Builders of small automation cells, in workshops and labs, need a three-jaw pneumatic centric gripper. It picks up bushes, rings and housings mostly by their bores, sometimes by their rims, and centres them for loading into a machine. These users buy from a catalogue and make their own fingers. A part dropped when the air fails can wreck a fixture, so the gripper must then keep its hold in the bore.

It bolts to an adapter plate that they already use: three screws on a 70 mm circle, 120° apart, M6 from the front or M8 from behind, and two 5 mm dowels 69 mm apart. Their fingers have two M5 screws 16 mm apart, each with a locating seat of 8 H7, 2.6 mm deep. Air comes through M5 fittings at the side or through the plate. Users add their own switches, either M8 inductive or round 4 mm magnetic.

The maker is a small machining shop. It will not buy moulds or casting tools, and its grinding wheels cannot enter gaps under 3 mm.

| Need | Target or limit |
|---|---|
| Volume | 1,200 a year |
| Jaw travel | 8 mm each, in step |
| Outward grip, short fingers | 480 N a jaw at 6 bar |
| Workpiece held in its bore | 5 kg at friction 0.1, safety factor 2 |
| Hold after air loss | the same 5 kg |
| Finger length | up to 100 mm |
| Air | 4 to 6.5 bar, 6 nominal |
| Jaw speed | 160 mm/s |
| Repeat accuracy | 0.02 mm |
| Room, jaws open | 115 mm circle, 75 mm high |
| Mass | 1.2 kg at most |
| Surroundings | dry, dusty, 5 to 60 °C |
| Regreasing | every 10 million cycles |
| Factory cost | €300 |

## Design

**What the grip asks for**

1. **Load cases.** A 5 kg workpiece needs 5 × 9.81 × 2 / 0.1 = 981 N of summed grip, or 327 N a jaw. The rated 480 N a jaw is therefore the larger demand. At the tip of a 100 mm finger it acts 114 mm above the middle of the jaw guide, so each guide must carry 480 × 0.114 = 55 N m.

**Keeping three jaws in step**

2. **One piston and a wedge.** Three radial cylinders would each need 480 / 0.6 = 800 mm², a 32 mm bore, and still a linkage to keep them together. Instead, one piston on the centre line moves a steel hook with three slanted arms. Each arm has a T section and runs in a slot in its jaw, so it both pushes and pulls.

3. **Ramps at 45°.** Jaw and piston both travel 8 mm. Ramps at 30° to the centre line would give more force but need 13.9 mm of piston travel. Cylinder and hook room would each grow by 5.9 mm, and the height would go from 66.7 to 78 mm, over the limit. Outward grip, the main duty, bears on the arm's full 10.6 mm width; inward grip uses the two narrow flanges behind it.

**Holding on without air**

4. **Springs under the piston.** A check valve that locks the air in loses its grip as the seals leak. Springs do not, so seven of them push the piston up and the jaws outward. Their 14.8 mm pockets stand 15.6 mm apart on a 36 mm circle; an eighth would make them overlap.

5. **Spring force set by the weakest air.** At 4 bar the closing side gives 2,351 mm² × 0.4 = 940 N. The springs, of 1.6 mm wire, push 546 N with the jaws open and 704 N closed, so the air still outweighs them over the whole stroke. With 30 % lost to friction, holding 5 kg by springs alone would take 981 / 0.70 = 1,400 N open and so about 1,800 N closed, more than the 1,410 N that the air gives at 6 bar. The springs alone therefore hold too little, 1.9 kg, so a pilot-operated check valve must be added in the air line to A; it isn't in the model yet. From 4 bar it would lock in 2,552 × 0.4 = 1,021 N under the piston. With the springs, the summed grip would then be (1,021 + 546) × 0.70 = 1,097 N with short fingers, against the 981 N needed.

6. **Bore of 57 mm.** At 6 bar the piston gives 2,552 × 0.6 = 1,531 N upward, and the springs add 546 N. Allowing 30 % for friction in the greased ramps and guides, each jaw gets 2,077 / 3 × 0.70 = 485 N. A 50 mm bore would give 402 N. The mounting holes leave 3.1 mm of wall outside the 57 mm bore, so there is little room to go larger.

**Carrying a long finger in a light body**

7. **Three ribs a side.** Each jaw slides on trapezoidal ribs with 15° flanks. With the jaw open, about 31 mm of its length is guided and each flank bears over 2.3 mm. The pressure is 6 × 54,700 / (6 × 2.3 × 31²) = 25 MPa if all ribs share the load. A single T rib of the same depth would see 75 MPa.

8. **Guides cut straight into aluminium.** The housing is 7075-T6, hard anodised. Housing, cover and small fittings weigh about 0.55 kg; in steel they would weigh 1.5 kg and break the mass limit. Separate hardened rails would add six ground pieces, which would work against the cost aim.

9. **Jaws and hook in 16MnCr5.** Case-hardening gives wear faces over a tough core, which the sharp corners of the T slots need. The gaps between the ribs are 2.7 mm at their mouths, too narrow for the shop's wheels. So the four outer flanks of a jaw are ground and the eight inner ones are lapped to them.

**Guiding and sealing the piston**

10. **The stem guides, the seal seals.** The 15.98 mm stem runs in a 16 mm honed bore, 9 mm long, made partly in a boss that dips into the piston. The piston is 56.8 mm across, so only its NBR ring touches the cylinder's wall. NBR suits the grease and the temperature range.

11. **Air inside the walls.** Port A feeds the spring room through a groove in the cover, and port B feeds the room above the piston. Both also reach M3 ports in the mounting face. A stroke takes 20.4 cm³; in 0.05 s that is 83 m/s through the 2.5 mm drillings. Hoses end at the user's fittings. The check valve will belong in the hose to A, close to the gripper but outside its 115 mm circle. A branch from the hose to B must open it, and it must also open by hand for service.

**Sensing either way**

12. **Two systems.** A magnet in the piston serves two slots for 4 mm switches. Two jaws carry adjustable steel cams over clamped M8 switches. Their leads stay outside, so there is no wiring within.

**Making, at 1,200 a year**

- Housing, rear cover, piston: turned from bar, milled, hard anodised; the housing's bores are honed afterwards.
- Wedge hook: turned, arms milled, hardened, stem and ramps ground, blackened.
- Base jaws: milled from square bar, hardened, ground, lapped, blackened.
- Top plate and gasket: laser-cut, so no die is needed.
- Sensor brackets and switch cams: milled from bar, as no mould will be bought.
- Centring sleeves: turned, hardened, ground.
- Springs: coiled; the grip springs are also ground square, peened and preset.
- Bought: screws, pins, seals, magnet and port plugs; the check valve is still to be chosen.

**Assembly and service**

1. Close the cross drilling with a sealed grub screw and fit the stem seal.
2. Grease the guides, slide in the jaws and lower the hook from the top. Its tapered toes find the slots, and three spring pushers make the jaws follow it inward.
3. Fit magnet, seals and key pin to the piston, push it in from the rear and tighten its M6 screw to 12 N m.
4. Press two pins into the housing. Close the cover's two M3 ports with sealed grub screws, then stand gasket and springs in the cover. Close it in a press, against 546 N over 27.5 mm, with three M6 rods as guides. Tighten eight M3 screws to 1.3 N m. The pins, set 176° apart, allow one position only.
5. Fit top plate, cams, brackets, plugs and sleeves. Once there is a check valve, pack it with the gripper.
6. For service, first let out by hand any air locked in under the piston, then open the cover only in a press or with nuts on those rods. Renew the grease every 10 million cycles.

**Check against the brief**

| Target | Verdict |
|---|---|
| 1,200 a year | Not shown: the processes need no moulds or casting tools, but the machine hours, with 3,600 jaws to lap, are to be worked out |
| 8 mm a jaw, in step | Met, but for about 0.08 mm of play in the wedge |
| 480 N a jaw | Not shown: 485 N worked out with the jaws open, where the springs are weakest, is only 1 % over, on an assumed friction loss; to be tested with the check valve in the line, as each 0.1 bar that it needs to open takes 2,552 × 0.01 × 0.70 / 3 = 6 N and would leave 479 N, a miss that calls for stronger springs or a larger bore |
| 5 kg in the bore | Met with short fingers, 1,455 N summed against 981 N; to be tested at 100 mm, where guide friction rises |
| 5 kg after air loss | Missed as drawn: the springs give about 546 × 0.70 = 380 N, which holds only 1.9 kg. From 4 bar a check valve would keep 1,097 N of summed grip with short fingers, against 981 N, until that air leaks away; for how long is to be tested |
| 100 mm fingers | 25 MPa on the guides; wear to be tested |
| 4 to 6.5 bar | To be tested: at 4 bar, 236 N is left at the closed end, before friction |
| 160 mm/s | To be tested, with the check valve in the line |
| 0.02 mm repeat accuracy | To be tested |
| 115 mm circle, 75 mm high | Met: 104 mm and 66.7 mm, sleeves included |
| 1.2 kg | Met: about 1.0 kg |
| Dry, dusty, 5 to 60 °C | To be tested; the top is covered, not sealed |
| 10 million cycles | To be tested |
| Plate, finger, air and switch interfaces | Met, for M5 fittings with a 4 mm stud: M8 threads over 6.8 mm bores on a 70 mm circle, dowels 69 mm apart, finger screws 16 mm apart, sleeves standing 2.5 mm into the 2.6 mm seats, 8 mm sensor clamps and 4.2 mm switch slots |
| €300 | Not costed, nor is the check valve; both must be priced before release; served by guides cut in the housing and by laser-cut and bar-stock parts |

Trade-offs:

- The hold after air loss stays open. Work over 1.9 kg will depend on the check valve, and only for as long as the locked air lasts; buyers are still to be asked how long they need. At 5 kg the safety factor of 2 is lost below 3.4 bar. Once the air has leaked away, the springs carry only 380 × 0.1 = 38 N of 49 N and the part falls. Before release, a test must show how long the gripper holds 5 kg from 4 bar with 100 mm fingers. Work that must hang for longer needs fingers that catch under it.
- Inward grip is weak, about 706 × 0.70 = 490 N summed at the closed end, because the air works against the springs. If the air fails, they open the jaws and a part held by its rim drops. Unless buyers can rule out harm from that, line B needs a check valve too.
- All grip figures depend on greased guides and ramps.
- The hook has 0.06 mm of play across its ramps, so repeat accuracy holds only when gripping in one direction.
- The jaw's cheeks beside the hook are only 2.06 mm thick; their strength with 100 mm fingers is to be tested.

design.py (build123d, millimetres) builds the pieces and their assembly, and ends with product, the parts list, where each made piece names the folder of its shop programs.

FILE: design.py
"""Three-jaw pneumatic centric gripper, size 80, with springs that keep an internal grip.

It stands on its mounting face with the jaws open. Heights count from that face. In a jaw's
frame x points outward along its slot and y lies across it.
"""
import math

from build123d import *


# Axes
JAWS = (90, 210, 330)  # directions of the slots
FLANKS = (30, 150, 270)  # directions of the flanks between them
SENSED = JAWS[1:]  # jaws with a switch cam and a sensor bracket
JAW_STROKE = 8
GRIP, FINGER_L = 480, 100  # rated newtons on each jaw, and the longest finger
RAMP_ANGLE = 45  # to the centre line
PISTON_STROKE = round(JAW_STROKE / math.tan(math.radians(RAMP_ANGLE)), 3)
EDGE = 0.3  # broken edges and lead-ins

# Threads: pitch, tap drill and clearance hole
PITCH = {2.5: 0.45, 3: 0.5, 5: 0.8, 6: 1, 8: 1.25}
CORE = {2.5: 2.05, 3: 2.5, 5: 4.2, 6: 5, 8: 6.8}
CLEAR = {2.5: 2.9, 3: 3.4, 6: 6.4}
POINT = 140  # of the drills

# Housing, outside
BARREL_D, HEAD_D = 80, 96
JOINT_Z, HEAD_Z, LEDGE_Z, BEVEL_Z, TOP_Z = 20, 39.5, 46.5, 57.5, 63
FLAT_R, WALL_R, BEVEL_ANGLE = 40.2, 35, 30
RECESS_R, RECESS_BLEND, LEDGE_BLEND, HEAD_EDGE = 6, 2, 0.4, 0.5
MOUNT_R, MOUNT_D, MOUNT_THREAD, MOUNT_DEPTH = 35, 6.8, 8, 12  # M6 from above, or M8 from the rear
PUSHER_R, PUSHER_D, PUSHER_Z = 22, 9, 44  # guide bores of the optional pusher
LOCK_Z, LOCK_SINK_D = 52.7, 3.8  # M3 from each recess into its pusher bore
DUST_Y, DUST_Z, DUST_DEPTH, DUST_SEAT_D, DUST_SEAT_X = 10.3, 59, 5, 3.6, 46.2  # M2.5 for the optional dust cover

# Multi-tooth guide: all twelve flanks have the same play, of which the anodising takes 0.015, and bear together.
# The jaw's four outer flanks are ground, and those between its ribs are lapped to them
SLOT_W, FLOOR_Z = 15, 44.2
RIB_Z, RIB_PITCH, RIBS = 46.2, 4, 3
GROOVE_DEPTH, GROOVE_TIP, FLANK_ANGLE = 3.25, 1.3, 15
FLANK_PLAY, SIDE_PLAY, TIP_PLAY = 0.03, 0.04, 0.15
GROOVE_R, TOOTH_R, MOUTH_EDGE = 0.4, 0.6, 0.25  # in the housing
CREST_R, ROOT_R = 0.3, 0.5  # on the jaw
CHANNEL_W, CHANNEL_Z = 6.6, 43  # for the lug of the switch cam
TOE_POCKET_W, TOE_POCKET_X = 11.2, 20  # as deep as the channel

# Cylinder and stem guide, both honed to size after anodising. The guide is a boss on the roof, on the greased side of the seal
BORE_D, ROOF_Z, BORE_LEAD = 57, 38.6, (0.4, 1.2)
BOSS_D, BOSS_Z = 19, 30.5
STEM_BORE_D, STEM_LIP_D, STEM_ROOM_D = 16, 16.2, 17.2
STEM_SEAL, STEM_GROOVE_D, STEM_GROOVE_W, STEM_SEAL_Z = (15.6, 1.78), 19, 2.15, 40.9

# Air: port A opens the jaws, port B closes them
PORT_A, PORT_B = 255, 285
PORT_Z, PORT_SEAT_D, PORT_SEAT_R, PORT_THREAD, PORT_END_R = 26.5, 9, 39.5, 4.6, 31.8  # M5, for the 4 mm stud of a plug or fitting
AIR_D, AIR_R = 2.5, 33.3  # upright drillings
CROSS_Z, CROSS_SEAT_D, CROSS_SEAT_R, CROSS_THREAD, CROSS_END_R = 39.2, 4.4, 39.3, 4, 25  # its end lies open in the cylinder's roof
DIRECT_THREAD = 4.5  # M3 ports in the mounting face; their O-rings lie in the user's adapter plate
FEED_W, FEED_Z = 3.4, 17  # groove from drilling A to the spring room
PLUG_D, PLUG_H, PLUG_L, PLUG_KEY, PLUG_RING_T = 8, 2.5, 4, 2.5, 0.6
GRUB_L, GRUB_SUNK = 3, 0.2

# Rear cover and gasket
COVER_EDGE = 0.5
CUP_D, CUP_Z, WELL_D, WELL_Z = 52, 16, 19, 8  # the well takes the piston's hub and screw
GASKET_T, GASKET_SEAT, GASKET_SEAT_D, GASKET_TAB_W, GASKET_GAP = 1, 0.8, 62, 27.4, 0.15
GASKET_BORE, GASKET_AIR_D, GASKET_MOUNT_D = 58, 4, 7  # laid in dry; bore and air holes leave the squeezed rubber room to bulge
STOP_Z = JOINT_Z - GASKET_SEAT
SCREW_R, SCREW_ANGLES = 34.5, (12, 62, 118, 168, 192, 242, 298, 348)
SCREW_L, SCREW_SEAT_D, SCREW_SEAT_Z, SCREW_THREAD = 20, 6, 6, 7
PIN_ANGLES, PIN_D, PIN_L, PIN_IN, PIN_HOLE = (0, 176), 3, 10, 5, 5.2  # uneven, so that the cover fits one way only
PIN_PRESS, PIN_PLAY = 0.02, 0.02
DOWEL_ANGLES, DOWEL_D, DOWEL_DEPTH = (0, 180), 5, 6  # H7, for the adapter plate

# Slots for two round 4 mm magnetic switches, behind jaw 1, from the mounting face through cover and housing
SWITCH_X, SWITCH_Y, SWITCH_D, SWITCH_SLIT, SWITCH_Z = 35, 3.5, 4.2, 2.6, 38

# Sensor bracket, for an M8 inductive switch
SEAT_FLAT_X, BRACKET_X, BRACKET_T = 38, 35.5, 11.5
BRACKET_W, BRACKET_H, BRACKET_R, BRACKET_PLAY = 19, 15.6, 1.5, 0.2
BRACKET_Z = HEAD_Z - BRACKET_PLAY - BRACKET_H / 2
SENSOR_X, SENSOR_D, SENSOR_PASS_D, SLIT_W = 40.5, 8, 8.3, 1  # the clamped bore is 8 H7
SENSOR_Z, SENSOR_WINDOW_D = 42.5, 6.5  # a shoulder under the channel stops the switch 0.8 short of the lug
BRACKET_SCREW_Y, BRACKET_SCREW_PITCH, BRACKET_THREAD = 6.5, 7.5, 4.6
BRACKET_SEAT_D, BRACKET_SEAT_DEPTH, BRACKET_SCREW_L = 4.8, 3.3, 12
CLAMP_SEAT_DEPTH, CLAMP_SCREW_L = 2.6, 8

# Top plate
PLATE_D, PLATE_T, PLATE_Z, PLATE_GAP = 32.8, 1.9, 61.9, 0.3
PLATE_TAB_X, PLATE_TAB_W = 16.5, SLOT_W - 2 * PLATE_GAP
PLATE_SCREW_R, PLATE_SCREW_L, PLATE_HOLE_D, PLATE_SINK_D, PLATE_THREAD = 13, 6, 3.1, 5.6, 4.8

# Base jaw, as it stands when open
JAW_IN, JAW_STEP, JAW_OUT = 14.5, 25, 51
JAW_BOTTOM, JAW_LOW, JAW_TOP = 44.4, 61.7, 64.2
JAW_W = SLOT_W - 2 * SIDE_PLAY
RIB_LEAD, SLOT_LEAD = 1, 0.6
FINGER_X, FINGER_PITCH, FINGER_THREAD = 30, 16, 9  # M5
SLEEVE_D, SLEEVE_BORE, SLEEVE_L, SLEEVE_SEAT, SLEEVE_LEAD, SLEEVE_PLAY = 8, 5.3, 5, 2.5, 0.2, 0.005  # 8 h6, in seats of 8 H7 in jaw and finger

# Wedge hook and the jaw's slanted slot; depths count square to the ramp
# Disc cutters leave the corners of the T slot and the side grooves sharp, so the case is thin and the core tough
RAMP_X = 13.5  # where the ramp meets the hook's top
HOOK_TOP, HOOK_BOTTOM, HOOK_D, HOOK_FILLET = 61.5, 51.6, 45, 3.5
ARM_W, NECK_W, ARM_PLAY = 10.6, 6.5, 0.1
TOE_X, TOE_ANGLE = 20.5, 20  # from here on each arm tapers, to find its slot
FLANGE_T, LIP_T, RAMP_PLAY, LIP_RELIEF = 3, 3, 0.03, 0.3
STEM_D, STEM_Z, STEM_LEAD, STEM_THREAD = 15.98, 28.2, (0.4, 1), 12.5
RELIEF_D, RELIEF_W = 13, 1.3  # stays above the seal with the jaws closed

# Piston: the stem guides it, so that only its seal touches the cylinder
PISTON_D, PISTON_Z, PAD_D, PAD_H, PISTON_EDGE = 56.8, STOP_Z + PISTON_STROKE, 28, 0.3, 0.4
PISTON_HEEL = 1.2  # chamfer that clears the squeezed gasket at the lower stop
PISTON_SEAL, PISTON_GROOVE_D, PISTON_GROOVE_W, PISTON_SEAL_Z = (52.07, 2.62), 52.5, 3, 35
BOSS_ROOM_D, BOSS_ROOM_Z, HUB_D, HUB_Z = BOSS_D + 0.4, BOSS_Z - 0.3, 18, 23
HUB_SEAL, HUB_SEAT_D, HUB_SEAT_DEPTH, PISTON_SCREW_L = (6, 1), 8.4, 0.8, 16
KEY_R, KEY_D, KEY_L, KEY_IN, KEY_HOLE, KEY_LEAD = 5.9, 2, 6, 3, (2.1, 3.5), 0.2  # the pin that clocks it on the stem, shut in between the two
MAGNET_D, MAGNET_H, MAGNET_R, MAGNET_GLUE = 5, 5, 24.2, 0.1
MAGNET_SUNK = 0.4  # behind the face that meets the lower stop

# Grip springs: 704 N together with the jaws closed and 546 N with them open; 930 MPa at most, and 5.4 mm left to solid
SPRINGS, SPRING_R, SPRING_SEAT_D, SPRING_LOW, SPRING_HIGH = 7, 18, 14.8, 1.8, 36.8
SPRING_D, SPRING_WIRE, SPRING_COILS, SPRING_FREE = 14.3, 1.6, 11.5, 62.5
SPRING_FITTED = SPRING_HIGH - SPRING_LOW
SPRING_ANGLES = [JAWS[0] + 360 * (k + 0.5) / SPRINGS for k in range(SPRINGS)]  # the magnet lies between two seats

# Switch cam: a spring holds it against the head of its spindle. Set and turned end for end, it switches anywhere in the stroke.
# It is no longer than its lug, so that it leaves the switch's face clear when it is off
CAM_GROOVE_X, CAM_GROOVE_W, CAM_GROOVE_Z, CAM_GROOVE_R = 37.5, 9.6, 50.6, 2.2
CAM_Z, CAM_L, CAM_W, CAM_H = 47.55, 6, 9.4, 5.9
CAM_CORNER = 1  # chamfers that clear the groove's round corners
LUG_W, LUG_Z = 6, 43.3
CAM_SEAT_D, CAM_WEB, SPINDLE_L = 4.7, 1.2, 14
SPINDLE_X = 45.2  # under its head
SPINDLE_THREAD = 7  # its end stops the spindle short of the slanted slot
CAM_IN, CAM_OUT = (CAM_GROOVE_X + SPINDLE_L - SPINDLE_X + end for end in (-SPINDLE_THREAD, PITCH[2.5]))  # at the thread's end, and off it
CAM_SPRING_D, CAM_SPRING_WIRE, CAM_SPRING_COILS, CAM_SPRING_FREE = 4, 0.4, 8, 13
CAM_SPRING_FITTED = SPINDLE_X - CAM_WEB - CAM_GROOVE_X

LOW = (Align.CENTER, Align.CENTER, Align.MIN)


def polar(r, angle, across=0):
    """x and y of a point r out in the direction angle, and across to its left."""
    c, s = math.cos(math.radians(angle)), math.sin(math.radians(angle))
    return r * c - across * s, r * s + across * c


def facing(angle, r, z, across=0):
    """A plane that looks outward in the direction angle; its x lies level and its y points up."""
    return Plane((*polar(r, angle, across), z), x_dir=(*polar(0, angle, 1), 0), z_dir=(*polar(1, angle), 0))


def level(z, angle=0):
    """A level plane at height z whose x points in the direction angle."""
    return Plane((0, 0, z), x_dir=(*polar(1, angle), 0), z_dir=(0, 0, 1))


def over(x, y, z):
    return Plane((x, y, z), x_dir=(1, 0, 0), z_dir=(0, 0, 1))


def under(x, y, z):
    return Plane((x, y, z), x_dir=(1, 0, 0), z_dir=(0, 0, -1))


def ramp(angle=0):
    """A plane square to the ramp: x across the arm, y out of the ramp, z down its slope."""
    slope = math.radians(RAMP_ANGLE)
    return Plane((*polar(RAMP_X, angle), HOOK_TOP), x_dir=(*polar(0, angle, 1), 0), z_dir=(*polar(math.sin(slope), angle), -math.cos(slope)))


def cone_of(d):
    """Height of a drill's point."""
    return d / 2 / math.tan(math.radians(POINT / 2))


def drilled_for(thread, depth):
    """Depth of the core hole under a blind thread."""
    return depth + 1.7 * PITCH[thread]


def hole(places, *steps, point=True, lead=0):
    """A stepped hole down from each plane, to subtract. steps: (diameter, depth), widest first; lead: its chamfer."""
    mouth = steps[0][0] / 2
    outline, top = [(0, 0), (mouth + lead, 0)], lead
    for d, depth in steps:
        outline += [(d / 2, -top), (d / 2, -depth)]
        top = depth
    outline.append((0, -top - point * cone_of(steps[-1][0])))
    section = Face(Wire.make_polygon([(r, 0, z) for r, z in dict.fromkeys(outline)]))
    tool = Solid.revolve(section, 360, Axis.Z)
    return [place.location * tool for place in places]


def tapped(places, thread, depth, lead=0):
    """Blind threads, each over its core hole."""
    return hole(places, (thread, depth), (CORE[thread], drilled_for(thread, depth)), lead=lead)


def guide_section(bottom, top, wall, root, crest, play, root_r, crest_r):
    """Corners of the guide as (across, height, radius), up its right side and down its left. The lowest flank runs into the bottom."""
    slope = math.tan(math.radians(FLANK_ANGLE))
    deepest, tip = SLOT_W / 2 + GROOVE_DEPTH, GROOVE_TIP / 2 - play * math.hypot(1, slope)
    half = {y: tip + (deepest - y) * slope for y in (wall, root, crest)}
    heights = [RIB_Z + k * RIB_PITCH for k in range(RIBS)]
    right = [corner for z in heights for corner in (
        (root, z - half[root], root_r), (crest, z - half[crest], crest_r), (crest, z + half[crest], crest_r), (root, z + half[root], root_r))]
    right = [(deepest - (RIB_Z - tip - bottom) / slope, bottom, 0), *right[1:-1], (wall, heights[-1] + half[wall], root_r), (wall, top, 0)]
    return right + [(-y, z, r) for y, z, r in reversed(right)]


def slot_section(top=TOP_Z):
    return guide_section(FLOOR_Z, top, SLOT_W / 2, JAW_W / 2 + TIP_PLAY, SLOT_W / 2 + GROOVE_DEPTH, 0, TOOTH_R, GROOVE_R)


def jaw_section(top=JAW_TOP):
    return guide_section(JAW_BOTTOM, top, JAW_W / 2, JAW_W / 2, SLOT_W / 2 + GROOVE_DEPTH - TIP_PLAY, FLANK_PLAY, ROOT_R, CREST_R)


def rounded_outline(corners):
    """A sketch through corners (x, y, radius)."""
    with BuildSketch() as outline:
        Polygon(*[corner[:2] for corner in corners], align=None)
        for radius in sorted({r for x, y, r in corners if r}):
            fillet([outline.vertices().sort_by_distance((x, y, 0))[0] for x, y, r in corners if r == radius], radius)
    return outline.sketch


def fixing_side(angle):
    """The side of a slot on which its bracket is screwed on: that of the air ports."""
    return 1 if angle == SENSED[0] else -1


def recess_outline():
    """What is cut from a flank above its ledge, with the blended recess for the mounting screw."""
    with BuildSketch() as outline:
        with Locations((WALL_R, 0)):
            Rectangle(HEAD_D / 4, HEAD_D, align=(Align.MIN, Align.CENTER))
        with Locations((MOUNT_R, 0)):
            Circle(RECESS_R)
        fillet(outline.vertices().filter_by_position(Axis.Y, -2 * RECESS_R, 2 * RECESS_R).filter_by_position(Axis.X, WALL_R - 0.1, WALL_R + 0.1), RECESS_BLEND)
    return outline.sketch


def flank_room():
    """The room over a ledge, blended into it along the wall and round the recess."""
    outline = recess_outline()
    with BuildPart() as room:
        extrude(outline, amount=TOP_Z - LEDGE_Z)
        fillet(room.edges().group_by(Axis.Z)[0].filter_by_position(Axis.X, 0, WALL_R + 0.1), LEDGE_BLEND)
    return room.part


def switch_slots(low, high):
    """The two slots for magnetic switches, with their slits, to subtract."""
    with BuildPart() as slots:
        for side in (1, -1):
            add(hole([under(*polar(SWITCH_X, JAWS[0], side * SWITCH_Y), low)], (SWITCH_D, high - low)))
            with BuildSketch(facing(JAWS[0], SWITCH_X, 0, side * SWITCH_Y)):
                SlotCenterPoint((0, low), (0, high - SWITCH_SLIT), SWITCH_SLIT)
            extrude(amount=BARREL_D / 2 - SWITCH_X)
    return slots.part


def on_mouth(edge):
    """Whether an edge lies in the round outside of the head."""
    return abs(math.hypot((edge @ 0.5).X, (edge @ 0.5).Y) - HEAD_D / 2) < 0.01


def make_housing():
    barrel, head, bore, stem, lip, boss = (d / 2 for d in (BARREL_D, HEAD_D, BORE_D, STEM_BORE_D, STEM_LIP_D, BOSS_D))
    groove_low, groove_high = STEM_SEAL_Z - STEM_GROOVE_W / 2, STEM_SEAL_Z + STEM_GROOVE_W / 2
    bevel = math.tan(math.radians(BEVEL_ANGLE))
    flank_cut, slot, switch_cut = flank_room(), rounded_outline(slot_section()), switch_slots(JOINT_Z, SWITCH_Z)
    with BuildPart() as housing:
        # Turned body with cylinder, stem guide and seal groove
        with BuildSketch(Plane.XZ):
            Polygon((bore + BORE_LEAD[0], JOINT_Z), (barrel, JOINT_Z), (barrel, HEAD_Z), (head - EDGE, HEAD_Z), (head, HEAD_Z + EDGE),
                    (head, TOP_Z - HEAD_EDGE), (head - HEAD_EDGE, TOP_Z), (lip, TOP_Z), (lip, groove_high), (STEM_GROOVE_D / 2, groove_high),
                    (STEM_GROOVE_D / 2, groove_low), (stem, groove_low), (stem, BOSS_Z + EDGE), (stem + EDGE, BOSS_Z), (boss - EDGE, BOSS_Z),
                    (boss, BOSS_Z + EDGE), (boss, ROOF_Z), (bore, ROOF_Z), (bore, JOINT_Z + BORE_LEAD[1]), align=None)
        revolve(axis=Axis.Z)

        # Flanks: flat, ledge with recess, bevel
        for angle in FLANKS:
            with BuildSketch(facing(angle, FLAT_R, HEAD_Z)):
                Rectangle(HEAD_D, TOP_Z, align=(Align.CENTER, Align.MIN))
            extrude(amount=head, mode=Mode.SUBTRACT)
            add(level(LEDGE_Z, angle).location * flank_cut, mode=Mode.SUBTRACT)
            with BuildSketch(facing(angle - 90, 0, 0)):
                Polygon((WALL_R, BEVEL_Z), (WALL_R, TOP_Z), (WALL_R - (TOP_Z - BEVEL_Z) * bevel, TOP_Z), align=None)
                Polygon((FLAT_R, LEDGE_Z - EDGE), (FLAT_R, LEDGE_Z), (FLAT_R - EDGE, LEDGE_Z), align=None)
            extrude(amount=head, both=True, mode=Mode.SUBTRACT)

        # Top face: seat of the plate and its threads, pusher bores, mounting holes
        add(hole([over(0, 0, TOP_Z)], (PLATE_D + 2 * PLATE_GAP, TOP_Z - PLATE_Z), point=False), mode=Mode.SUBTRACT)
        add(tapped([over(*polar(PLATE_SCREW_R, a), PLATE_Z) for a in FLANKS], 2.5, PLATE_THREAD), mode=Mode.SUBTRACT)
        add(hole([over(*polar(PUSHER_R, a), TOP_Z) for a in FLANKS], (PUSHER_D, TOP_Z - PUSHER_Z), lead=EDGE), mode=Mode.SUBTRACT)
        add(hole([over(*polar(MOUNT_R, a), LEDGE_Z) for a in FLANKS], (MOUNT_D, LEDGE_Z - JOINT_Z), lead=EDGE), mode=Mode.SUBTRACT)
        add(hole([facing(a, MOUNT_R, LOCK_Z) for a in FLANKS], (3, MOUNT_R - PUSHER_R), point=False), mode=Mode.SUBTRACT)
        add(hole([facing(a, MOUNT_R - RECESS_R + 1, LOCK_Z) for a in FLANKS], (3, 2), point=False, lead=(LOCK_SINK_D - 3) / 2 + 1), mode=Mode.SUBTRACT)

        # Threads for a dust cover, beside each slot
        dust = [facing(a, DUST_SEAT_X, DUST_Z, side * DUST_Y) for a in JAWS for side in (1, -1)]
        add(hole([place.offset(2) for place in dust], (DUST_SEAT_D, 2), point=False), mode=Mode.SUBTRACT)
        add(tapped(dust, 2.5, DUST_DEPTH), mode=Mode.SUBTRACT)

        # Seats of the sensor brackets
        for angle in SENSED:
            with BuildSketch(level(JOINT_Z, angle)):
                with Locations((SEAT_FLAT_X, 0)):
                    Rectangle(head, BARREL_D / 2, align=(Align.MIN, Align.CENTER))
            extrude(amount=HEAD_Z - JOINT_Z, mode=Mode.SUBTRACT)
            with BuildSketch(facing(angle, BRACKET_X, BRACKET_Z)):
                RectangleRounded(BRACKET_W + 2 * BRACKET_PLAY, BRACKET_H + 2 * BRACKET_PLAY, BRACKET_R + BRACKET_PLAY)
            extrude(amount=SEAT_FLAT_X - BRACKET_X, mode=Mode.SUBTRACT)
            add(hole([under(*polar(SENSOR_X, angle), JOINT_Z)], (SENSOR_PASS_D, SENSOR_Z - JOINT_Z), (SENSOR_WINDOW_D, FLOOR_Z - JOINT_Z), point=False), mode=Mode.SUBTRACT)
            add(tapped(bracket_screw_places(angle, BRACKET_X), 2.5, BRACKET_THREAD), mode=Mode.SUBTRACT)

        add(switch_cut, mode=Mode.SUBTRACT)

        # Air ports and drillings
        seat = head - PORT_SEAT_R
        add(hole([facing(a, head, PORT_Z) for a in (PORT_A, PORT_B)],
                 (PORT_SEAT_D, seat), (5, seat + PORT_THREAD), (CORE[5], head - PORT_END_R)), mode=Mode.SUBTRACT)
        seat = head - CROSS_SEAT_R
        add(hole([facing(PORT_B, head, CROSS_Z)], (CROSS_SEAT_D, seat), (3, seat + CROSS_THREAD), (AIR_D, head - CROSS_END_R)), mode=Mode.SUBTRACT)
        add(hole([under(*polar(AIR_R, PORT_A), JOINT_Z)], (AIR_D, PORT_Z - JOINT_Z)), mode=Mode.SUBTRACT)
        add(hole([under(*polar(AIR_R, PORT_B), JOINT_Z)], (AIR_D, CROSS_Z - JOINT_Z + 1.5)), mode=Mode.SUBTRACT)

        # Joint face: threads and centring pins of the cover
        add(tapped([under(*polar(SCREW_R, a), JOINT_Z) for a in SCREW_ANGLES], 3, SCREW_THREAD), mode=Mode.SUBTRACT)
        add(hole([under(*polar(SCREW_R, a), JOINT_Z) for a in PIN_ANGLES], (PIN_D - PIN_PRESS, PIN_IN), (PIN_D - 0.2, PIN_IN + 1), lead=EDGE), mode=Mode.SUBTRACT)

        # Toothed slots with broken edges at their mouths, and the toe pocket and the cam channel in their floors
        for angle in JAWS:
            with BuildSketch(facing(angle, 0, 0)):
                add(slot)
            extrude(amount=head, mode=Mode.SUBTRACT)
            chamfer(housing.edges(Select.LAST).filter_by(on_mouth), MOUTH_EDGE)
            with BuildSketch(facing(angle, 0, 0)):
                Polygon((0, TOP_Z - EDGE - SLOT_W / 2), (SLOT_W / 2 + EDGE, TOP_Z), (-SLOT_W / 2 - EDGE, TOP_Z), align=None)
            extrude(amount=head, mode=Mode.SUBTRACT)
            with BuildSketch(level(CHANNEL_Z, angle)):
                SlotCenterPoint((TOE_POCKET_X / 2, 0), (TOE_POCKET_X, 0), TOE_POCKET_W)
                Rectangle(head, CHANNEL_W, align=(Align.MIN, Align.CENTER))
                Circle(STEM_ROOM_D / 2)
            extrude(amount=RIB_Z - CHANNEL_Z, mode=Mode.SUBTRACT)
        add(hole([over(0, 0, CHANNEL_Z)], (STEM_LIP_D, 1), point=False, lead=EDGE), mode=Mode.SUBTRACT)
    return housing.part


def bracket_screw_places(angle, r):
    return [facing(angle, r, BRACKET_Z + up * BRACKET_SCREW_PITCH / 2, fixing_side(angle) * BRACKET_SCREW_Y) for up in (1, -1)]


def gasket_outline(gap=0):
    """The gasket's seat: a ring, and a tab round both air drillings. With gap, the gasket."""
    with BuildSketch() as outline:
        Circle(GASKET_SEAT_D / 2 - gap)
        Rectangle(GASKET_TAB_W - 2 * gap, BARREL_D, align=(Align.CENTER, Align.MAX))
        Circle(BARREL_D / 2 + (gap == 0), mode=Mode.INTERSECT)
    return outline.sketch


def make_rear_cover():
    barrel, cup = BARREL_D / 2, CUP_D / 2
    seat, switch_cut = gasket_outline(), switch_slots(0, SWITCH_Z)
    with BuildPart() as cover:
        with BuildSketch(Plane.XZ):
            Polygon((0, 0), (barrel - COVER_EDGE, 0), (barrel, COVER_EDGE), (barrel, JOINT_Z - 0.2), (barrel - 0.2, JOINT_Z),
                    (cup, JOINT_Z), (cup, CUP_Z), (WELL_D / 2, CUP_Z), (WELL_D / 2, WELL_Z), (0, WELL_Z), align=None)
        revolve(axis=Axis.Z)

        # Flats and sensor grooves under the brackets, and the slots for the magnetic switches
        with BuildSketch():
            with Locations(*[polar(SENSOR_X, a) for a in SENSED]):
                Circle(SENSOR_PASS_D / 2)
            with Locations(*[level(0, a).location * Pos(SEAT_FLAT_X, 0) for a in SENSED]):
                Rectangle(barrel, barrel, align=(Align.MIN, Align.CENTER))
        extrude(amount=JOINT_Z, mode=Mode.SUBTRACT)
        add(switch_cut, mode=Mode.SUBTRACT)

        # Gasket seat, whose floor is the piston's lower stop, and the groove that feeds the spring room
        with BuildSketch(level(STOP_Z)):
            add(seat)
        extrude(amount=GASKET_SEAT, mode=Mode.SUBTRACT)
        with BuildSketch(level(FEED_Z, PORT_A)):
            SlotCenterPoint((cup, 0), (AIR_R, 0), FEED_W)
        extrude(amount=STOP_Z - FEED_Z, mode=Mode.SUBTRACT)
        add(hole([over(x, y, CUP_Z) for x, y in spring_places()], (SPRING_SEAT_D, CUP_Z - SPRING_LOW), point=False, lead=EDGE), mode=Mode.SUBTRACT)
        add(hole([over(*polar(SCREW_R, a), JOINT_Z) for a in PIN_ANGLES], (PIN_D + PIN_PLAY, PIN_HOLE), (PIN_D - 0.2, PIN_HOLE + 1), lead=EDGE), mode=Mode.SUBTRACT)

        # Mounting face: three M8 on a 70 mm circle, two dowel holes 5 H7, two direct ports M3
        add(hole([under(*polar(MOUNT_R, a), 0) for a in FLANKS], (MOUNT_THREAD, MOUNT_DEPTH), (MOUNT_D, JOINT_Z)), mode=Mode.SUBTRACT)
        add(hole([under(*polar(SCREW_R, a), 0) for a in DOWEL_ANGLES], (DOWEL_D, DOWEL_DEPTH), (DOWEL_D - 0.2, DOWEL_DEPTH + 1), lead=EDGE), mode=Mode.SUBTRACT)
        add(hole([under(*polar(AIR_R, a), 0) for a in (PORT_A, PORT_B)], (3, DIRECT_THREAD), (AIR_D, JOINT_Z)), mode=Mode.SUBTRACT)
        add(hole([under(*polar(SCREW_R, a), 0) for a in SCREW_ANGLES], (SCREW_SEAT_D, SCREW_SEAT_Z), (CLEAR[3], JOINT_Z)), mode=Mode.SUBTRACT)
    return cover.part


def spring_places():
    return [polar(SPRING_R, angle) for angle in SPRING_ANGLES]


def gasket_face():
    outline = gasket_outline(GASKET_GAP)
    with BuildSketch() as face:
        add(outline)
        Circle(GASKET_BORE / 2, mode=Mode.SUBTRACT)
        with Locations(polar(AIR_R, PORT_A), polar(AIR_R, PORT_B)):
            Circle(GASKET_AIR_D / 2, mode=Mode.SUBTRACT)
        with Locations(polar(MOUNT_R, FLANKS[2])):
            Circle(GASKET_MOUNT_D / 2, mode=Mode.SUBTRACT)
    return face.sketch


def make_cover_gasket():
    face = gasket_face()
    with BuildPart() as gasket:  # drawn free; the cover squeezes it by a fifth
        extrude(face, amount=GASKET_T)
    return gasket.part


def make_base_jaw():
    crest = SLOT_W / 2 + GROOVE_DEPTH - TIP_PLAY
    slot, neck = ARM_W / 2 + ARM_PLAY, NECK_W / 2 + ARM_PLAY
    lip_top = -FLANGE_T - 2 * RAMP_PLAY
    half = [(slot, 0), (slot, lip_top), (neck, lip_top), (neck, lip_top - LIP_T), (slot, lip_top - LIP_T), (slot, -SLOT_W)]
    section = rounded_outline(jaw_section())
    mouth_low, mouth_high = slot_mouth()
    with BuildPart() as jaw:
        # Ribbed bar, with the step that runs under the top plate
        with BuildSketch(facing(0, JAW_IN, 0)):
            add(section)
        extrude(amount=JAW_OUT - JAW_IN)
        with BuildSketch(level(JAW_LOW)):
            Rectangle(JAW_STEP, 2 * SLOT_W, align=(Align.MIN, Align.CENTER))
        extrude(amount=JAW_TOP - JAW_LOW, mode=Mode.SUBTRACT)
        chamfer(jaw.faces().sort_by(Axis.Z)[-1].edges(), EDGE)
        with BuildSketch(level(JAW_BOTTOM)):  # lead-in of the ribs
            Polygon((JAW_IN, crest - RIB_LEAD), (JAW_IN + RIB_LEAD, crest), (JAW_IN, crest), align=None)
            mirror(about=Plane.XZ)
        extrude(amount=JAW_LOW - JAW_BOTTOM, mode=Mode.SUBTRACT)

        # Slanted slot for the hook; the lead-in at its mouth takes the edges off lips and cheeks
        for depth in (0, SLOT_LEAD):
            with BuildSketch(facing(0, JAW_IN + depth, (mouth_low + mouth_high) / 2)):
                grown = SLOT_LEAD - depth
                RectangleRounded(2 * (slot + grown), mouth_high - mouth_low + 2 * grown, EDGE + grown)
        loft(mode=Mode.SUBTRACT)
        with BuildSketch(ramp()):
            Polygon(*half, *[(-y, w) for y, w in reversed(half)], align=None)
        extrude(amount=JAW_OUT, both=True, mode=Mode.SUBTRACT)

        # Finger face: two M5, each under a seat 8 H7 for a centring sleeve
        add(hole([over(x, 0, JAW_TOP) for x in finger_places()], (SLEEVE_D, SLEEVE_SEAT), (5, FINGER_THREAD),
                 (CORE[5], drilled_for(5, FINGER_THREAD)), lead=SLEEVE_LEAD), mode=Mode.SUBTRACT)

        # Groove for a switch cam, and the thread of its spindle
        with BuildSketch(level(JAW_BOTTOM)):
            with Locations((CAM_GROOVE_X, 0)):
                RectangleRounded(JAW_OUT, CAM_GROOVE_W, CAM_GROOVE_R, align=(Align.MIN, Align.CENTER))
        extrude(amount=CAM_GROOVE_Z - JAW_BOTTOM, mode=Mode.SUBTRACT)
        add(tapped([facing(0, CAM_GROOVE_X, CAM_Z)], 2.5, SPINDLE_THREAD), mode=Mode.SUBTRACT)
    return jaw.part


def slot_mouth():
    """Heights between which the lead-in runs round the slanted slot, in the jaw's inner end: from the lips to just under the ramp."""
    slope = math.radians(RAMP_ANGLE)
    top = HOOK_TOP - (JAW_IN - RAMP_X) / math.tan(slope)
    return top - (FLANGE_T + 2 * RAMP_PLAY) / math.sin(slope), top - SLOT_LEAD - EDGE


def finger_places():
    return FINGER_X, FINGER_X + FINGER_PITCH


def hook_outline():
    """The three arms from above, with their tapered toes, before the turned rim trims them."""
    side = [(0, ARM_W / 2), (TOE_X, ARM_W / 2), (TOE_X + ARM_W / 2 / math.tan(math.radians(TOE_ANGLE)), 0)]
    with BuildSketch() as outline:
        with PolarLocations(0, len(JAWS), JAWS[0]):
            Polygon(*[(x, -y) for x, y in side], *side[1::-1], align=None)
        fillet(outline.vertices().sort_by_distance((0, 0, 0))[:len(JAWS)], HOOK_FILLET)
    return outline.sketch


def make_wedge_hook():
    stem, arms = STEM_D / 2, hook_outline()
    with BuildPart() as hook:
        with BuildSketch(level(HOOK_BOTTOM)):
            add(arms)
            Circle(HOOK_D / 2, mode=Mode.INTERSECT)
        extrude(amount=HOOK_TOP - HOOK_BOTTOM)

        # Ramp and side grooves of each arm
        for angle in JAWS:
            with BuildSketch(ramp(angle)):
                with Locations((0, -RAMP_PLAY)):
                    Rectangle(2 * ARM_W, ARM_W, align=(Align.CENTER, Align.MIN))
                with Locations(*[(side * (NECK_W + ARM_W) / 2, -RAMP_PLAY - FLANGE_T) for side in (1, -1)]):
                    Rectangle(ARM_W, LIP_T + LIP_RELIEF, align=(Align.CENTER, Align.MAX))
            extrude(amount=HOOK_D / 2, both=True, mode=Mode.SUBTRACT)

        # Ground stem with its relief, tapped for the piston screw and drilled for the key pin
        with BuildSketch(Plane.XZ):
            Polygon((0, STEM_Z), (stem - STEM_LEAD[0], STEM_Z), (stem, STEM_Z + STEM_LEAD[1]), (stem, HOOK_BOTTOM - RELIEF_W),
                    (RELIEF_D / 2, HOOK_BOTTOM - RELIEF_W), (RELIEF_D / 2, HOOK_BOTTOM), (0, HOOK_BOTTOM), align=None)
        revolve(axis=Axis.Z)
        add(tapped([under(0, 0, STEM_Z)], 6, STEM_THREAD), mode=Mode.SUBTRACT)
        add(hole([under(*polar(KEY_R, JAWS[0]), STEM_Z)], KEY_HOLE, lead=KEY_LEAD), mode=Mode.SUBTRACT)
    return hook.part


def make_piston():
    rim, root, pilot, room, hub = (d / 2 for d in (PISTON_D, PISTON_GROOVE_D, STEM_BORE_D, BOSS_ROOM_D, HUB_D))
    low, high = PISTON_SEAL_Z - PISTON_GROOVE_W / 2, PISTON_SEAL_Z + PISTON_GROOVE_W / 2
    top, seat = ROOF_Z - PAD_H, STEM_Z - HUB_SEAT_DEPTH
    with BuildPart() as piston:
        # The pad is the upper stop; air spreads over the lower rim round it
        with BuildSketch(Plane.XZ):
            Polygon((CLEAR[6] / 2, HUB_Z), (hub - EDGE, HUB_Z), (hub, HUB_Z + EDGE), (hub, PISTON_Z), (rim - PISTON_HEEL, PISTON_Z),
                    (rim, PISTON_Z + PISTON_HEEL), (rim, low), (root, low), (root, high), (rim, high), (rim, top - PISTON_EDGE),
                    (rim - PISTON_EDGE, top), (PAD_D / 2 + PAD_H, top), (PAD_D / 2, ROOF_Z), (room + EDGE, ROOF_Z), (room, ROOF_Z - EDGE),
                    (room, BOSS_ROOM_Z), (pilot + EDGE, BOSS_ROOM_Z), (pilot, BOSS_ROOM_Z - EDGE), (pilot, STEM_Z), (HUB_SEAT_D / 2, STEM_Z),
                    (HUB_SEAT_D / 2, seat), (CLEAR[6] / 2, seat), align=None)
        revolve(axis=Axis.Z)
        add(hole([under(x, y, PISTON_Z) for x, y in spring_places()], (SPRING_SEAT_D, SPRING_HIGH - PISTON_Z), point=False, lead=EDGE), mode=Mode.SUBTRACT)
        add(hole([under(*polar(MAGNET_R, JAWS[0]), PISTON_Z)], (MAGNET_D + MAGNET_GLUE, MAGNET_H + MAGNET_SUNK), point=False, lead=EDGE), mode=Mode.SUBTRACT)
        add(hole([over(*polar(KEY_R, JAWS[0]), STEM_Z)], (KEY_D + PIN_PLAY, KEY_IN), (KEY_D - 0.2, KEY_IN + 0.6)), mode=Mode.SUBTRACT)
    return piston.part


def plate_outline():
    with BuildSketch() as outline:
        Circle(PLATE_D / 2)
        with PolarLocations(0, len(JAWS), JAWS[0]):
            Rectangle(PLATE_TAB_X, PLATE_TAB_W, align=(Align.MIN, Align.CENTER))
    return outline.sketch


def make_top_plate():
    outline = plate_outline()
    with BuildPart() as plate:
        extrude(outline, amount=PLATE_T)
        with Locations(*[(*polar(PLATE_SCREW_R, a), PLATE_T) for a in FLANKS]):
            CounterSinkHole(PLATE_HOLE_D / 2, PLATE_SINK_D / 2, counter_sink_angle=90)
    return plate.part


def make_sensor_bracket():
    """Its back lies on z = 0; the sensor passes along y, and the clamp is on the +x side."""
    sensor = SENSOR_X - BRACKET_X
    with BuildPart() as bracket:
        with BuildSketch():
            RectangleRounded(BRACKET_W, BRACKET_H, BRACKET_R)
        extrude(amount=BRACKET_T)
        chamfer(bracket.faces().filter_by(Plane.XY).edges(), EDGE)
        with BuildSketch(Plane.XZ):
            with Locations((0, sensor)):
                Circle(SENSOR_D / 2)
                Rectangle(BRACKET_W, SLIT_W, align=(Align.MIN, Align.MIN))
        extrude(amount=BRACKET_H, both=True, mode=Mode.SUBTRACT)
        add(hole([over(-BRACKET_SCREW_Y, up * BRACKET_SCREW_PITCH / 2, BRACKET_T) for up in (1, -1)],
                 (BRACKET_SEAT_D, BRACKET_SEAT_DEPTH), (CLEAR[2.5], BRACKET_T)), mode=Mode.SUBTRACT)
        add(hole([over(BRACKET_SCREW_Y, 0, BRACKET_T)],
                 (BRACKET_SEAT_D, CLAMP_SEAT_DEPTH), (CLEAR[2.5], BRACKET_T - sensor - SLIT_W / 2), (2.5, BRACKET_T)), mode=Mode.SUBTRACT)
    return bracket.part


def make_switch_cam():
    """Along z, about its spindle. Its seat, at the -z end, takes the spring; turned end for end it takes the head, and signals the other position."""
    with BuildPart() as cam:
        Box(CAM_W, CAM_H, CAM_L)
        chamfer(cam.edges().filter_by(Axis.Y), CAM_CORNER)
        Box(LUG_W, CAM_Z - LUG_Z, CAM_L, align=(Align.CENTER, Align.MAX, Align.CENTER))
        add(hole([under(0, 0, -CAM_L / 2)], (CAM_SEAT_D, CAM_L - CAM_WEB), (CLEAR[2.5], CAM_L), point=False), mode=Mode.SUBTRACT)
    return cam.part


def make_centring_sleeve():
    with BuildPart() as sleeve:
        Cylinder((SLEEVE_D - SLEEVE_PLAY) / 2, SLEEVE_L, align=LOW)
        chamfer(sleeve.edges().filter_by(GeomType.CIRCLE), EDGE)
        Cylinder(SLEEVE_BORE / 2, SLEEVE_L, align=LOW, mode=Mode.SUBTRACT)
    return sleeve.part


def coil(outer, wire, length):
    with BuildPart() as spring:
        with BuildSketch():
            Circle(outer / 2)
            Circle(outer / 2 - wire, mode=Mode.SUBTRACT)
        extrude(amount=length)
    return spring.part


def make_grip_spring():
    return coil(SPRING_D, SPRING_WIRE, SPRING_FITTED)


def make_cam_spring():
    return coil(CAM_SPRING_D, CAM_SPRING_WIRE, CAM_SPRING_FITTED)


# Bought parts
CAP_HEADS = {2.5: (4.5, 2), 3: (5.5, 2.5), 6: (10, 5)}  # ISO 4762: head and key


def socket_screw(outline, key, top, depth):
    """A screw turned from its half outline, with a hexagon socket in its top."""
    with BuildPart() as screw:
        with BuildSketch(Plane.XZ):
            Polygon(*outline, align=None)
        revolve(axis=Axis.Z)
        with BuildSketch(level(top)):
            RegularPolygon(key / 2, 6, major_radius=False)
        extrude(amount=-depth, mode=Mode.SUBTRACT)
    return screw.part


def shank(d, length):
    return [(0, -length), (0.38 * d, -length), (d / 2, 0.12 * d - length)]


def make_cap_screw(d, length):
    head, key = CAP_HEADS[d]
    return socket_screw([*shank(d, length), (d / 2, 0), (head / 2, 0), (head / 2, 0.9 * d), (head / 2 - 0.1 * d, d), (0, d)], key, d, 0.55 * d)


def make_plate_screw():
    return socket_screw([*shank(2.5, PLATE_SCREW_L), (1.25, 1.25 - PLATE_SINK_D / 2), (PLATE_SINK_D / 2, 0), (0, 0)], 1.5, 0, 1.1)


def make_grub_screw():
    return socket_screw([*shank(3, GRUB_L), (1.5, 0), (0, 0)], 1.5, 0, 1.2)


def make_port_plug():
    head = [(2.5, 0), (PLUG_D / 2, 0), (PLUG_D / 2, PLUG_H - EDGE), (PLUG_D / 2 - EDGE, PLUG_H), (0, PLUG_H)]
    return socket_screw([*shank(5, PLUG_L), *head], PLUG_KEY, PLUG_H, PLUG_H)


def make_plug_ring():
    with BuildPart() as ring:
        Cylinder(PLUG_D / 2 - 0.1, PLUG_RING_T, align=LOW)
        Cylinder(2.55, PLUG_RING_T, align=LOW, mode=Mode.SUBTRACT)
    return ring.part


def make_x_ring(bore, cord):
    lobe = 0.22 * cord
    with BuildPart() as ring:
        with BuildSketch(Plane.XZ):
            with Locations(((bore + cord) / 2, 0)):
                Rectangle(0.8 * cord, 0.8 * cord)
                with GridLocations(cord - 2 * lobe, cord - 2 * lobe, 2, 2):
                    Circle(lobe)
        revolve(axis=Axis.Z)
    return ring.part


def make_o_ring(bore, cord):
    with BuildPart() as ring:
        Torus((bore + cord) / 2, cord / 2)
    return ring.part


def make_disc(d, length, edge):
    with BuildPart() as disc:
        Cylinder(d / 2, length, align=LOW)
        chamfer(disc.edges().filter_by(GeomType.CIRCLE), edge)
    return disc.part


def names(piece, *numbers):
    return [f"{piece}-{n}" for n in numbers]


def put(copies, way, travel):
    return {"put": copies, "from": way, "travel": travel}


def outward(angle):
    return [*polar(1, angle), 0]

if __name__ == "__main__":
    jaw, sleeve, cam, bracket = make_base_jaw(), make_centring_sleeve(), make_switch_cam(), make_sensor_bracket()
    grip_spring, cam_spring, pin = make_grip_spring(), make_cam_spring(), make_disc(PIN_D, PIN_L, EDGE)
    cover_screw, spindle = make_cap_screw(3, SCREW_L), make_cap_screw(2.5, SPINDLE_L)
    bracket_screw, clamp_screw = make_cap_screw(2.5, BRACKET_SCREW_L), make_cap_screw(2.5, CLAMP_SCREW_L)
    plate_screw, grub, plug, plug_ring = make_plate_screw(), make_grub_screw(), make_port_plug(), make_plug_ring()
    bracket_seat, clamp_seat = (BRACKET_X + BRACKET_T - depth for depth in (BRACKET_SEAT_DEPTH, CLAMP_SEAT_DEPTH))
    ports = (PORT_A, PORT_B)

    assembly = Compound(children=[
        Location() * make_housing(),  # Housing-1
        Location() * make_rear_cover(),  # Rear cover-1
        Pos(0, 0, STOP_Z) * make_cover_gasket(),  # Cover gasket-1
        *[under(*polar(SCREW_R, a), SCREW_SEAT_Z).location * cover_screw for a in SCREW_ANGLES],  # Cover screw
        *[Pos(*polar(SCREW_R, a), JOINT_Z + PIN_IN - PIN_L) * pin for a in PIN_ANGLES],  # Centring pin
        Pos(0, 0, STEM_SEAL_Z) * make_x_ring(*STEM_SEAL),  # Stem seal-1
        Pos(0, 0, PLATE_Z) * make_top_plate(),  # Top plate-1
        *[Pos(*polar(PLATE_SCREW_R, a), PLATE_Z + PLATE_T) * plate_screw for a in FLANKS],  # Plate screw
        *[facing(a, PORT_SEAT_R, PORT_Z).location * plug_ring for a in ports],  # Plug seal
        *[facing(a, PORT_SEAT_R + PLUG_RING_T, PORT_Z).location * plug for a in ports],  # Port plug
        facing(PORT_B, CROSS_SEAT_R - GRUB_SUNK, CROSS_Z).location * grub,  # Grub screw-1
        *[under(*polar(AIR_R, a), GRUB_SUNK).location * grub for a in ports],  # Grub screw
        *[facing(a, BRACKET_X, BRACKET_Z).location * Rot(0, 0, 90 + 90 * fixing_side(a)) * bracket for a in SENSED],  # Sensor bracket
        *[place.location * bracket_screw for a in SENSED for place in bracket_screw_places(a, bracket_seat)],  # Bracket screw
        *[facing(a, clamp_seat, BRACKET_Z, -fixing_side(a) * BRACKET_SCREW_Y).location * clamp_screw for a in SENSED],  # Clamp screw
        Location() * make_wedge_hook(),  # Wedge hook-1
        Location() * make_piston(),  # Piston-1
        Pos(0, 0, PISTON_SEAL_Z) * make_x_ring(*PISTON_SEAL),  # Piston seal-1
        Pos(0, 0, STEM_Z - HUB_SEAT_DEPTH / 2) * make_o_ring(*HUB_SEAL),  # Hub seal-1
        Pos(*polar(MAGNET_R, JAWS[0]), PISTON_Z + MAGNET_SUNK) * make_disc(MAGNET_D, MAGNET_H, 0.2),  # Magnet-1
        Pos(*polar(KEY_R, JAWS[0]), STEM_Z - KEY_IN) * make_disc(KEY_D, KEY_L, KEY_LEAD),  # Key pin-1
        under(0, 0, HUB_Z).location * make_cap_screw(6, PISTON_SCREW_L),  # Piston screw-1
        *[Pos(x, y, SPRING_LOW) * grip_spring for x, y in spring_places()],  # Grip spring
        *[Rot(0, 0, a) * jaw for a in JAWS],  # Base jaw
        *[Pos(*polar(x, a), JAW_TOP - SLEEVE_SEAT) * sleeve for a in JAWS for x in finger_places()],  # Centring sleeve
        facing(SENSED[0], SPINDLE_X - CAM_L / 2, CAM_Z).location * cam,  # Switch cam-1
        facing(SENSED[1], SPINDLE_X - CAM_WEB + CAM_L / 2, CAM_Z).location * Rot(0, 180, 0) * cam,  # Switch cam-2
        *[facing(a, CAM_GROOVE_X, CAM_Z).location * cam_spring for a in SENSED],  # Cam spring
        *[facing(a, SPINDLE_X, CAM_Z).location * spindle for a in SENSED],  # Cam spindle
    ])

    UP, DOWN = [0, 0, 1], [0, 0, -1]
    product = {
        "name": "Three-jaw pneumatic centric gripper, size 80, with springs for internal grip",
        "yearly": 1200,
        "pieces": {
            "Housing": {"folder": "housing", "material": "aluminium 7075-T6", "finish": "#b0a878 anodised aluminium"},
            "Rear cover": {"folder": "rear_cover", "material": "aluminium 7075-T6", "finish": "#a5a088 anodised aluminium"},
            "Cover gasket": {"folder": "cover_gasket", "material": "rubber NBR", "finish": "#6e6450 rubber"},
            "Top plate": {"folder": "top_plate", "material": "stainless steel 304", "finish": "stainless steel"},
            "Base jaw": {"folder": "base_jaw", "material": "case-hardening steel 16MnCr5", "finish": "blackened steel"},
            "Wedge hook": {"folder": "wedge_hook", "material": "case-hardening steel 16MnCr5", "finish": "blackened steel"},
            "Piston": {"folder": "piston", "material": "aluminium 7075-T6", "finish": "anodised aluminium"},
            "Grip spring": {"folder": "grip_spring", "material": "spring steel", "finish": "blackened steel"},
            "Centring sleeve": {"folder": "centring_sleeve", "material": "bearing steel 100Cr6", "finish": "#c8c4ba ground steel"},
            "Sensor bracket": {"folder": "sensor_bracket", "material": "aluminium 7075-T6", "finish": "#2c2b2f anodised aluminium"},
            "Switch cam": {"folder": "switch_cam", "material": "free-cutting steel 11SMnPb30", "finish": "blackened steel"},
            "Cam spring": {"folder": "cam_spring", "material": "spring steel", "finish": "steel"},
            "Cover screw": {"bought": f"ISO4762 M3x{SCREW_L}"},
            "Piston screw": {"bought": f"ISO4762 M6x{PISTON_SCREW_L}"},
            "Bracket screw": {"bought": f"ISO4762 M2.5x{BRACKET_SCREW_L}", "finish": "stainless steel"},
            "Clamp screw": {"bought": f"ISO4762 M2.5x{CLAMP_SCREW_L}", "finish": "stainless steel"},
            "Cam spindle": {"bought": f"ISO4762 M2.5x{SPINDLE_L}", "finish": "stainless steel"},  # with a polyamide locking patch
            "Plate screw": {"bought": f"ISO10642 M2.5x{PLATE_SCREW_L}", "finish": "stainless steel"},
            "Grub screw": {"bought": f"ISO4026 M3x{GRUB_L}", "finish": "stainless steel"},
            "Centring pin": {"bought": f"ISO2338 {PIN_D}x{PIN_L}"},
            "Key pin": {"bought": f"ISO2338 {KEY_D}x{KEY_L}"},
            "Magnet": {"bought": f"MAGNET {MAGNET_D}x{MAGNET_H}"},
            "Hub seal": {"bought": "ORING {}x{}".format(*HUB_SEAL), "material": "rubber NBR"},
            "Piston seal": {"bought": "X-ring seal {} x {}, NBR 70".format(*PISTON_SEAL), "material": "rubber NBR", "finish": "black rubber", "grams": 1.2},
            "Stem seal": {"bought": "X-ring seal {} x {}, NBR 70".format(*STEM_SEAL), "material": "rubber NBR", "finish": "black rubber", "grams": 0.2},
            "Port plug": {"bought": "screw plug M5, nickel-plated brass, hexagon socket 2.5", "material": "brass", "finish": "nickel", "grams": 1.6,
                          "threads": [{"male": True, "d": 5, "pitch": PITCH[5], "from": [0, 0, 0], "to": [0, 0, -PLUG_L]}]},
            "Plug seal": {"bought": "flat sealing ring for M5, 5.1 x 7.8 x 0.6, polyamide", "material": "PA6", "finish": "grey plastic", "grams": 0.02},
        },
        "bodies": {
            "housing": ["Housing-1"],
            "piston": ["Piston-1", "Wedge hook-1", "Piston seal-1", "Hub seal-1", "Magnet-1", "Key pin-1", "Piston screw-1"],
            "jaw 1": ["Base jaw-1", *names("Centring sleeve", 1, 2)],
            "jaw 2": ["Base jaw-2", *names("Centring sleeve", 3, 4)],
            "jaw 3": ["Base jaw-3", *names("Centring sleeve", 5, 6)],
            **{f"{body} {n}": [f"{piece}-{n}"] for n in (1, 2) for body, piece in (("cam", "Switch cam"), ("spindle", "Cam spindle"))},
        },
        # Fixing screws get medium threadlocker: 12 N m on the piston screw, 1.3 N m on those of the cover
        "joins": [
            ["Magnet-1", "Piston-1", "glue"],
            ["Grub screw-1", "Housing-1", "glue"],  # thread sealant
            *[[copy, "Rear cover-1", "glue"] for copy in names("Grub screw", 2, 3)],
            *[[copy, "Housing-1", "press"] for copy in names("Centring pin", 1, 2)],
            # The sleeves go in and out by hand: each stands on the floor of its seat, and the finger traps it
            *[[f"Centring sleeve-{k + 1}", f"Base jaw-{k // 2 + 1}", "rests"] for k in range(6)],
        ],
        "joints": [
            {"name": "piston", "type": "slide", "on": "housing", "moves": "piston", "at": [0, 0, (BOSS_Z + STEM_SEAL_Z) / 2], "axis": UP, "range": [-PISTON_STROKE, 0]},
            *[{"name": f"jaw {n}", "type": "slide", "on": "housing", "moves": f"jaw {n}", "at": [*polar(FINGER_X, a), RIB_Z + RIB_PITCH],
               "axis": outward(a), "range": [-JAW_STROKE, 0]} for n, a in enumerate(JAWS, 1)],
            # Switching points, set with a key from the jaws' ends, from 0.7 mm in to 3.8 mm out; screwed right out, a cam can be turned end for end
            *[{"name": f"spindle {n}", "type": "screw", "on": f"jaw {n + 1}", "moves": f"spindle {n}", "at": [*polar(CAM_GROOVE_X, a), CAM_Z], "axis": outward(a),
               "pitch": PITCH[2.5], "range": [round(360 * travel / PITCH[2.5]) for travel in (CAM_IN, CAM_OUT)], "comes_out": True,
               "holds_by": [f"Cam spindle-{n}", f"Switch cam-{n}"]} for n, a in enumerate(SENSED, 1)],
            *[{"name": f"cam {n}", "type": "slide", "on": f"jaw {n + 1}", "moves": f"cam {n}", "at": [*polar(SPINDLE_X, a), CAM_Z], "axis": outward(a),
               "range": [CAM_IN, CAM_OUT], "comes_out": True} for n, a in enumerate(SENSED, 1)],
        ],
        "followers": [{"joint": f"cam {n}", "between": [f"Switch cam-{n}", f"Cam spindle-{n}"], "toward": 1} for n in (1, 2)],
        "stops": [
            {"joint": "piston", "at": 0, "between": ["Piston-1", "Housing-1"]},
            {"joint": "piston", "at": -PISTON_STROKE, "between": ["Piston-1", "Rear cover-1"]},
        ],
        # Each arm of the hook runs in the slanted slot of its jaw
        "loops": [{"type": "slot", "between": [f"jaw {n}", "piston"], "at": tuple(ramp(a).from_local_coords((0, -FLANGE_T / 2, HOOK_TOP - HOOK_BOTTOM))),
                   "axis": tuple(ramp(a).x_dir), "along": tuple(ramp(a).z_dir)} for n, a in enumerate(JAWS, 1)],
        "springs": [
            *[{"copy": f"Grip spring-{n}", "from": ["housing", [x, y, SPRING_LOW]], "to": ["piston", [x, y, SPRING_HIGH]]} for n, (x, y) in enumerate(spring_places(), 1)],
            *[{"copy": f"Cam spring-{n}", "from": [f"jaw {n + 1}", [*polar(CAM_GROOVE_X, a), CAM_Z]],
               "to": [f"cam {n}", [*polar(CAM_GROOVE_X + CAM_SPRING_FITTED, a), CAM_Z]]} for n, a in enumerate(SENSED, 1)],
        ],
        # Supply: filtered air at 4 to 6.5 bar from an outside 5/2 valve, which the cell's stop circuit vents.
        # The springs then hold 1.9 kg by friction in its bore; heavier work needs fingers that catch under it, or a valve that locks the air in.
        # All four ports are plugged as delivered; the user opens one A and one B.
        # A: side or direct port, drilling, groove in the cover, spring room. 1,530 N at 6 bar, opens with the springs.
        # B: side or direct port, drilling, cross drilling, room over the piston. 1,410 N at 6 bar, closes against them.
        # There are no wires: the switches are accessories, with leads of their own.
        "drives": [{"joint": "piston", "by": ["Housing-1", "Piston-1"], "rated": 1410, "peak": 1530, "speed": 160}],
        # Payload: gripped in its bore at 6 bar, friction 0.1, safety 2. It lies on the centre line, and all three jaws share it
        "tools": [{"on": "Base jaw-1", "at": [0, 0, JAW_TOP], "payload_kg": 5}],
        # Guides and wedge get a lithium grease with solid lubricant (NLGI 2, friction 0.08 or less); cylinder, stem, seals and spring seats
        # get a thin film of pneumatic seal grease. Both are renewed every 10 million cycles. The grip forces hold only when greased
        "order": [
            {"put": ["Housing-1"]},
            put(["Grub screw-1"], outward(PORT_B), 10),
            put(["Stem seal-1"], UP, 25),
            put(["Base jaw-1"], outward(JAWS[0]), 40),
            put(["Base jaw-2"], outward(JAWS[1]), 40),
            put(["Base jaw-3"], outward(JAWS[2]), 40),
            # The stem is in its guide, with its pin hole toward jaw 1, before the toes reach the jaws. Three spring pushers then
            # lean the jaws against the ramps, and they follow the hook inward as it sinks
            {**put(["Wedge hook-1"], UP, 40), "aside": {f"Base jaw-{n}": [*polar(HOOK_D / 2 + EDGE - JAW_IN, a), 0] for n, a in enumerate(JAWS, 1)}},
            {"group": "piston", "steps": [{"put": ["Piston-1"]}, put(["Magnet-1"], DOWN, 10), put(["Piston seal-1"], UP, 10), put(["Key pin-1", "Hub seal-1"], UP, 15)]},
            put(["@piston"], DOWN, 25),
            put(["Piston screw-1"], DOWN, 30),
            put(names("Centring pin", 1, 2), DOWN, 10),
            {"group": "cover", "steps": [{"put": ["Rear cover-1"]}, put(names("Grub screw", 2, 3), DOWN, 8), put(["Cover gasket-1"], UP, 5),
                                         put(names("Grip spring", *range(1, SPRINGS + 1)), UP, 20)]},
            # Gasket and springs stand in the cover, and three M6 rods through the mounting holes guide the housing onto it. The springs
            # are 27.5 mm longer when free: the joint is closed, and opened again, only in a press or by nuts on those rods
            put(["@cover"], DOWN, 40),
            put(names("Cover screw", *range(1, len(SCREW_ANGLES) + 1)), DOWN, 30),
            put(["Top plate-1"], UP, 10),
            put(names("Plate screw", 1, 2, 3), UP, 10),
            *[put(copies, outward(a), 22) for n, a in enumerate(SENSED, 1) for copies in (
                [f"Cam spring-{n}"], [f"Switch cam-{n}"], [f"Cam spindle-{n}"], [f"Sensor bracket-{n}"],
                [*names("Bracket screw", 2 * n - 1, 2 * n), f"Clamp screw-{n}"])],
            *[put([f"{piece}-{n}"], outward(a), 10) for n, a in enumerate(ports, 1) for piece in ("Plug seal", "Port plug")],
            put(names("Centring sleeve", *range(1, 7)), UP, 8),
        ],
        "show": [
            {"move": {"piston": -PISTON_STROKE}, "seconds": 1.2},
            {"move": {"piston": -PISTON_STROKE}, "seconds": 0.6},
            {"move": {"piston": 0}, "seconds": 1.2},
            {"move": {"piston": 0}, "seconds": 0.6},
            {"move": {"piston": -PISTON_STROKE}, "seconds": 0.5},
            {"move": {"piston": -PISTON_STROKE}, "seconds": 0.6},
            {"move": {"piston": 0}, "seconds": 0.5},
            {"move": {"piston": 0}, "seconds": 0.6},
        ],
        "spec": {
            "grams": 1000,
            "mates": [["Rear cover-1", f"PCD {2 * MOUNT_R}"], ["Rear cover-1", "M8"], ["Rear cover-1", "M3"], ["Housing-1", "M5"], ["Base jaw-1", "M5"]],
            "work": [{"drive": "piston", "by": "fluid", "out": "jaw 1", "travel": JAW_STROKE, "newtons": GRIP, "rated": 1530}],
            "loads": [{"in": "Housing-1", "bar": 6.5}, {"in": "Rear cover-1", "bar": 6.5},
                      *[{"on": f"Base jaw-{n}", "newtons": GRIP, "way": outward(a + 180), "at": [*polar(FINGER_X + FINGER_PITCH / 2, a), JAW_TOP + FINGER_L]} for n, a in enumerate(JAWS, 1)]],
            "flows": [
                {"of": "air", "bar": 6, "in": [*polar(AIR_R, PORT_A), PORT_Z], "out": [0, 0, (WELL_Z + CUP_Z) / 2], "bore": 2},
                {"of": "air", "bar": 6, "in": [*polar(AIR_R, PORT_B), PORT_Z], "out": [*polar(CROSS_END_R, PORT_B), ROOF_Z - PISTON_STROKE / 2],
                 "open": {"piston": -PISTON_STROKE}, "bore": 2},
            ],
        },
    }
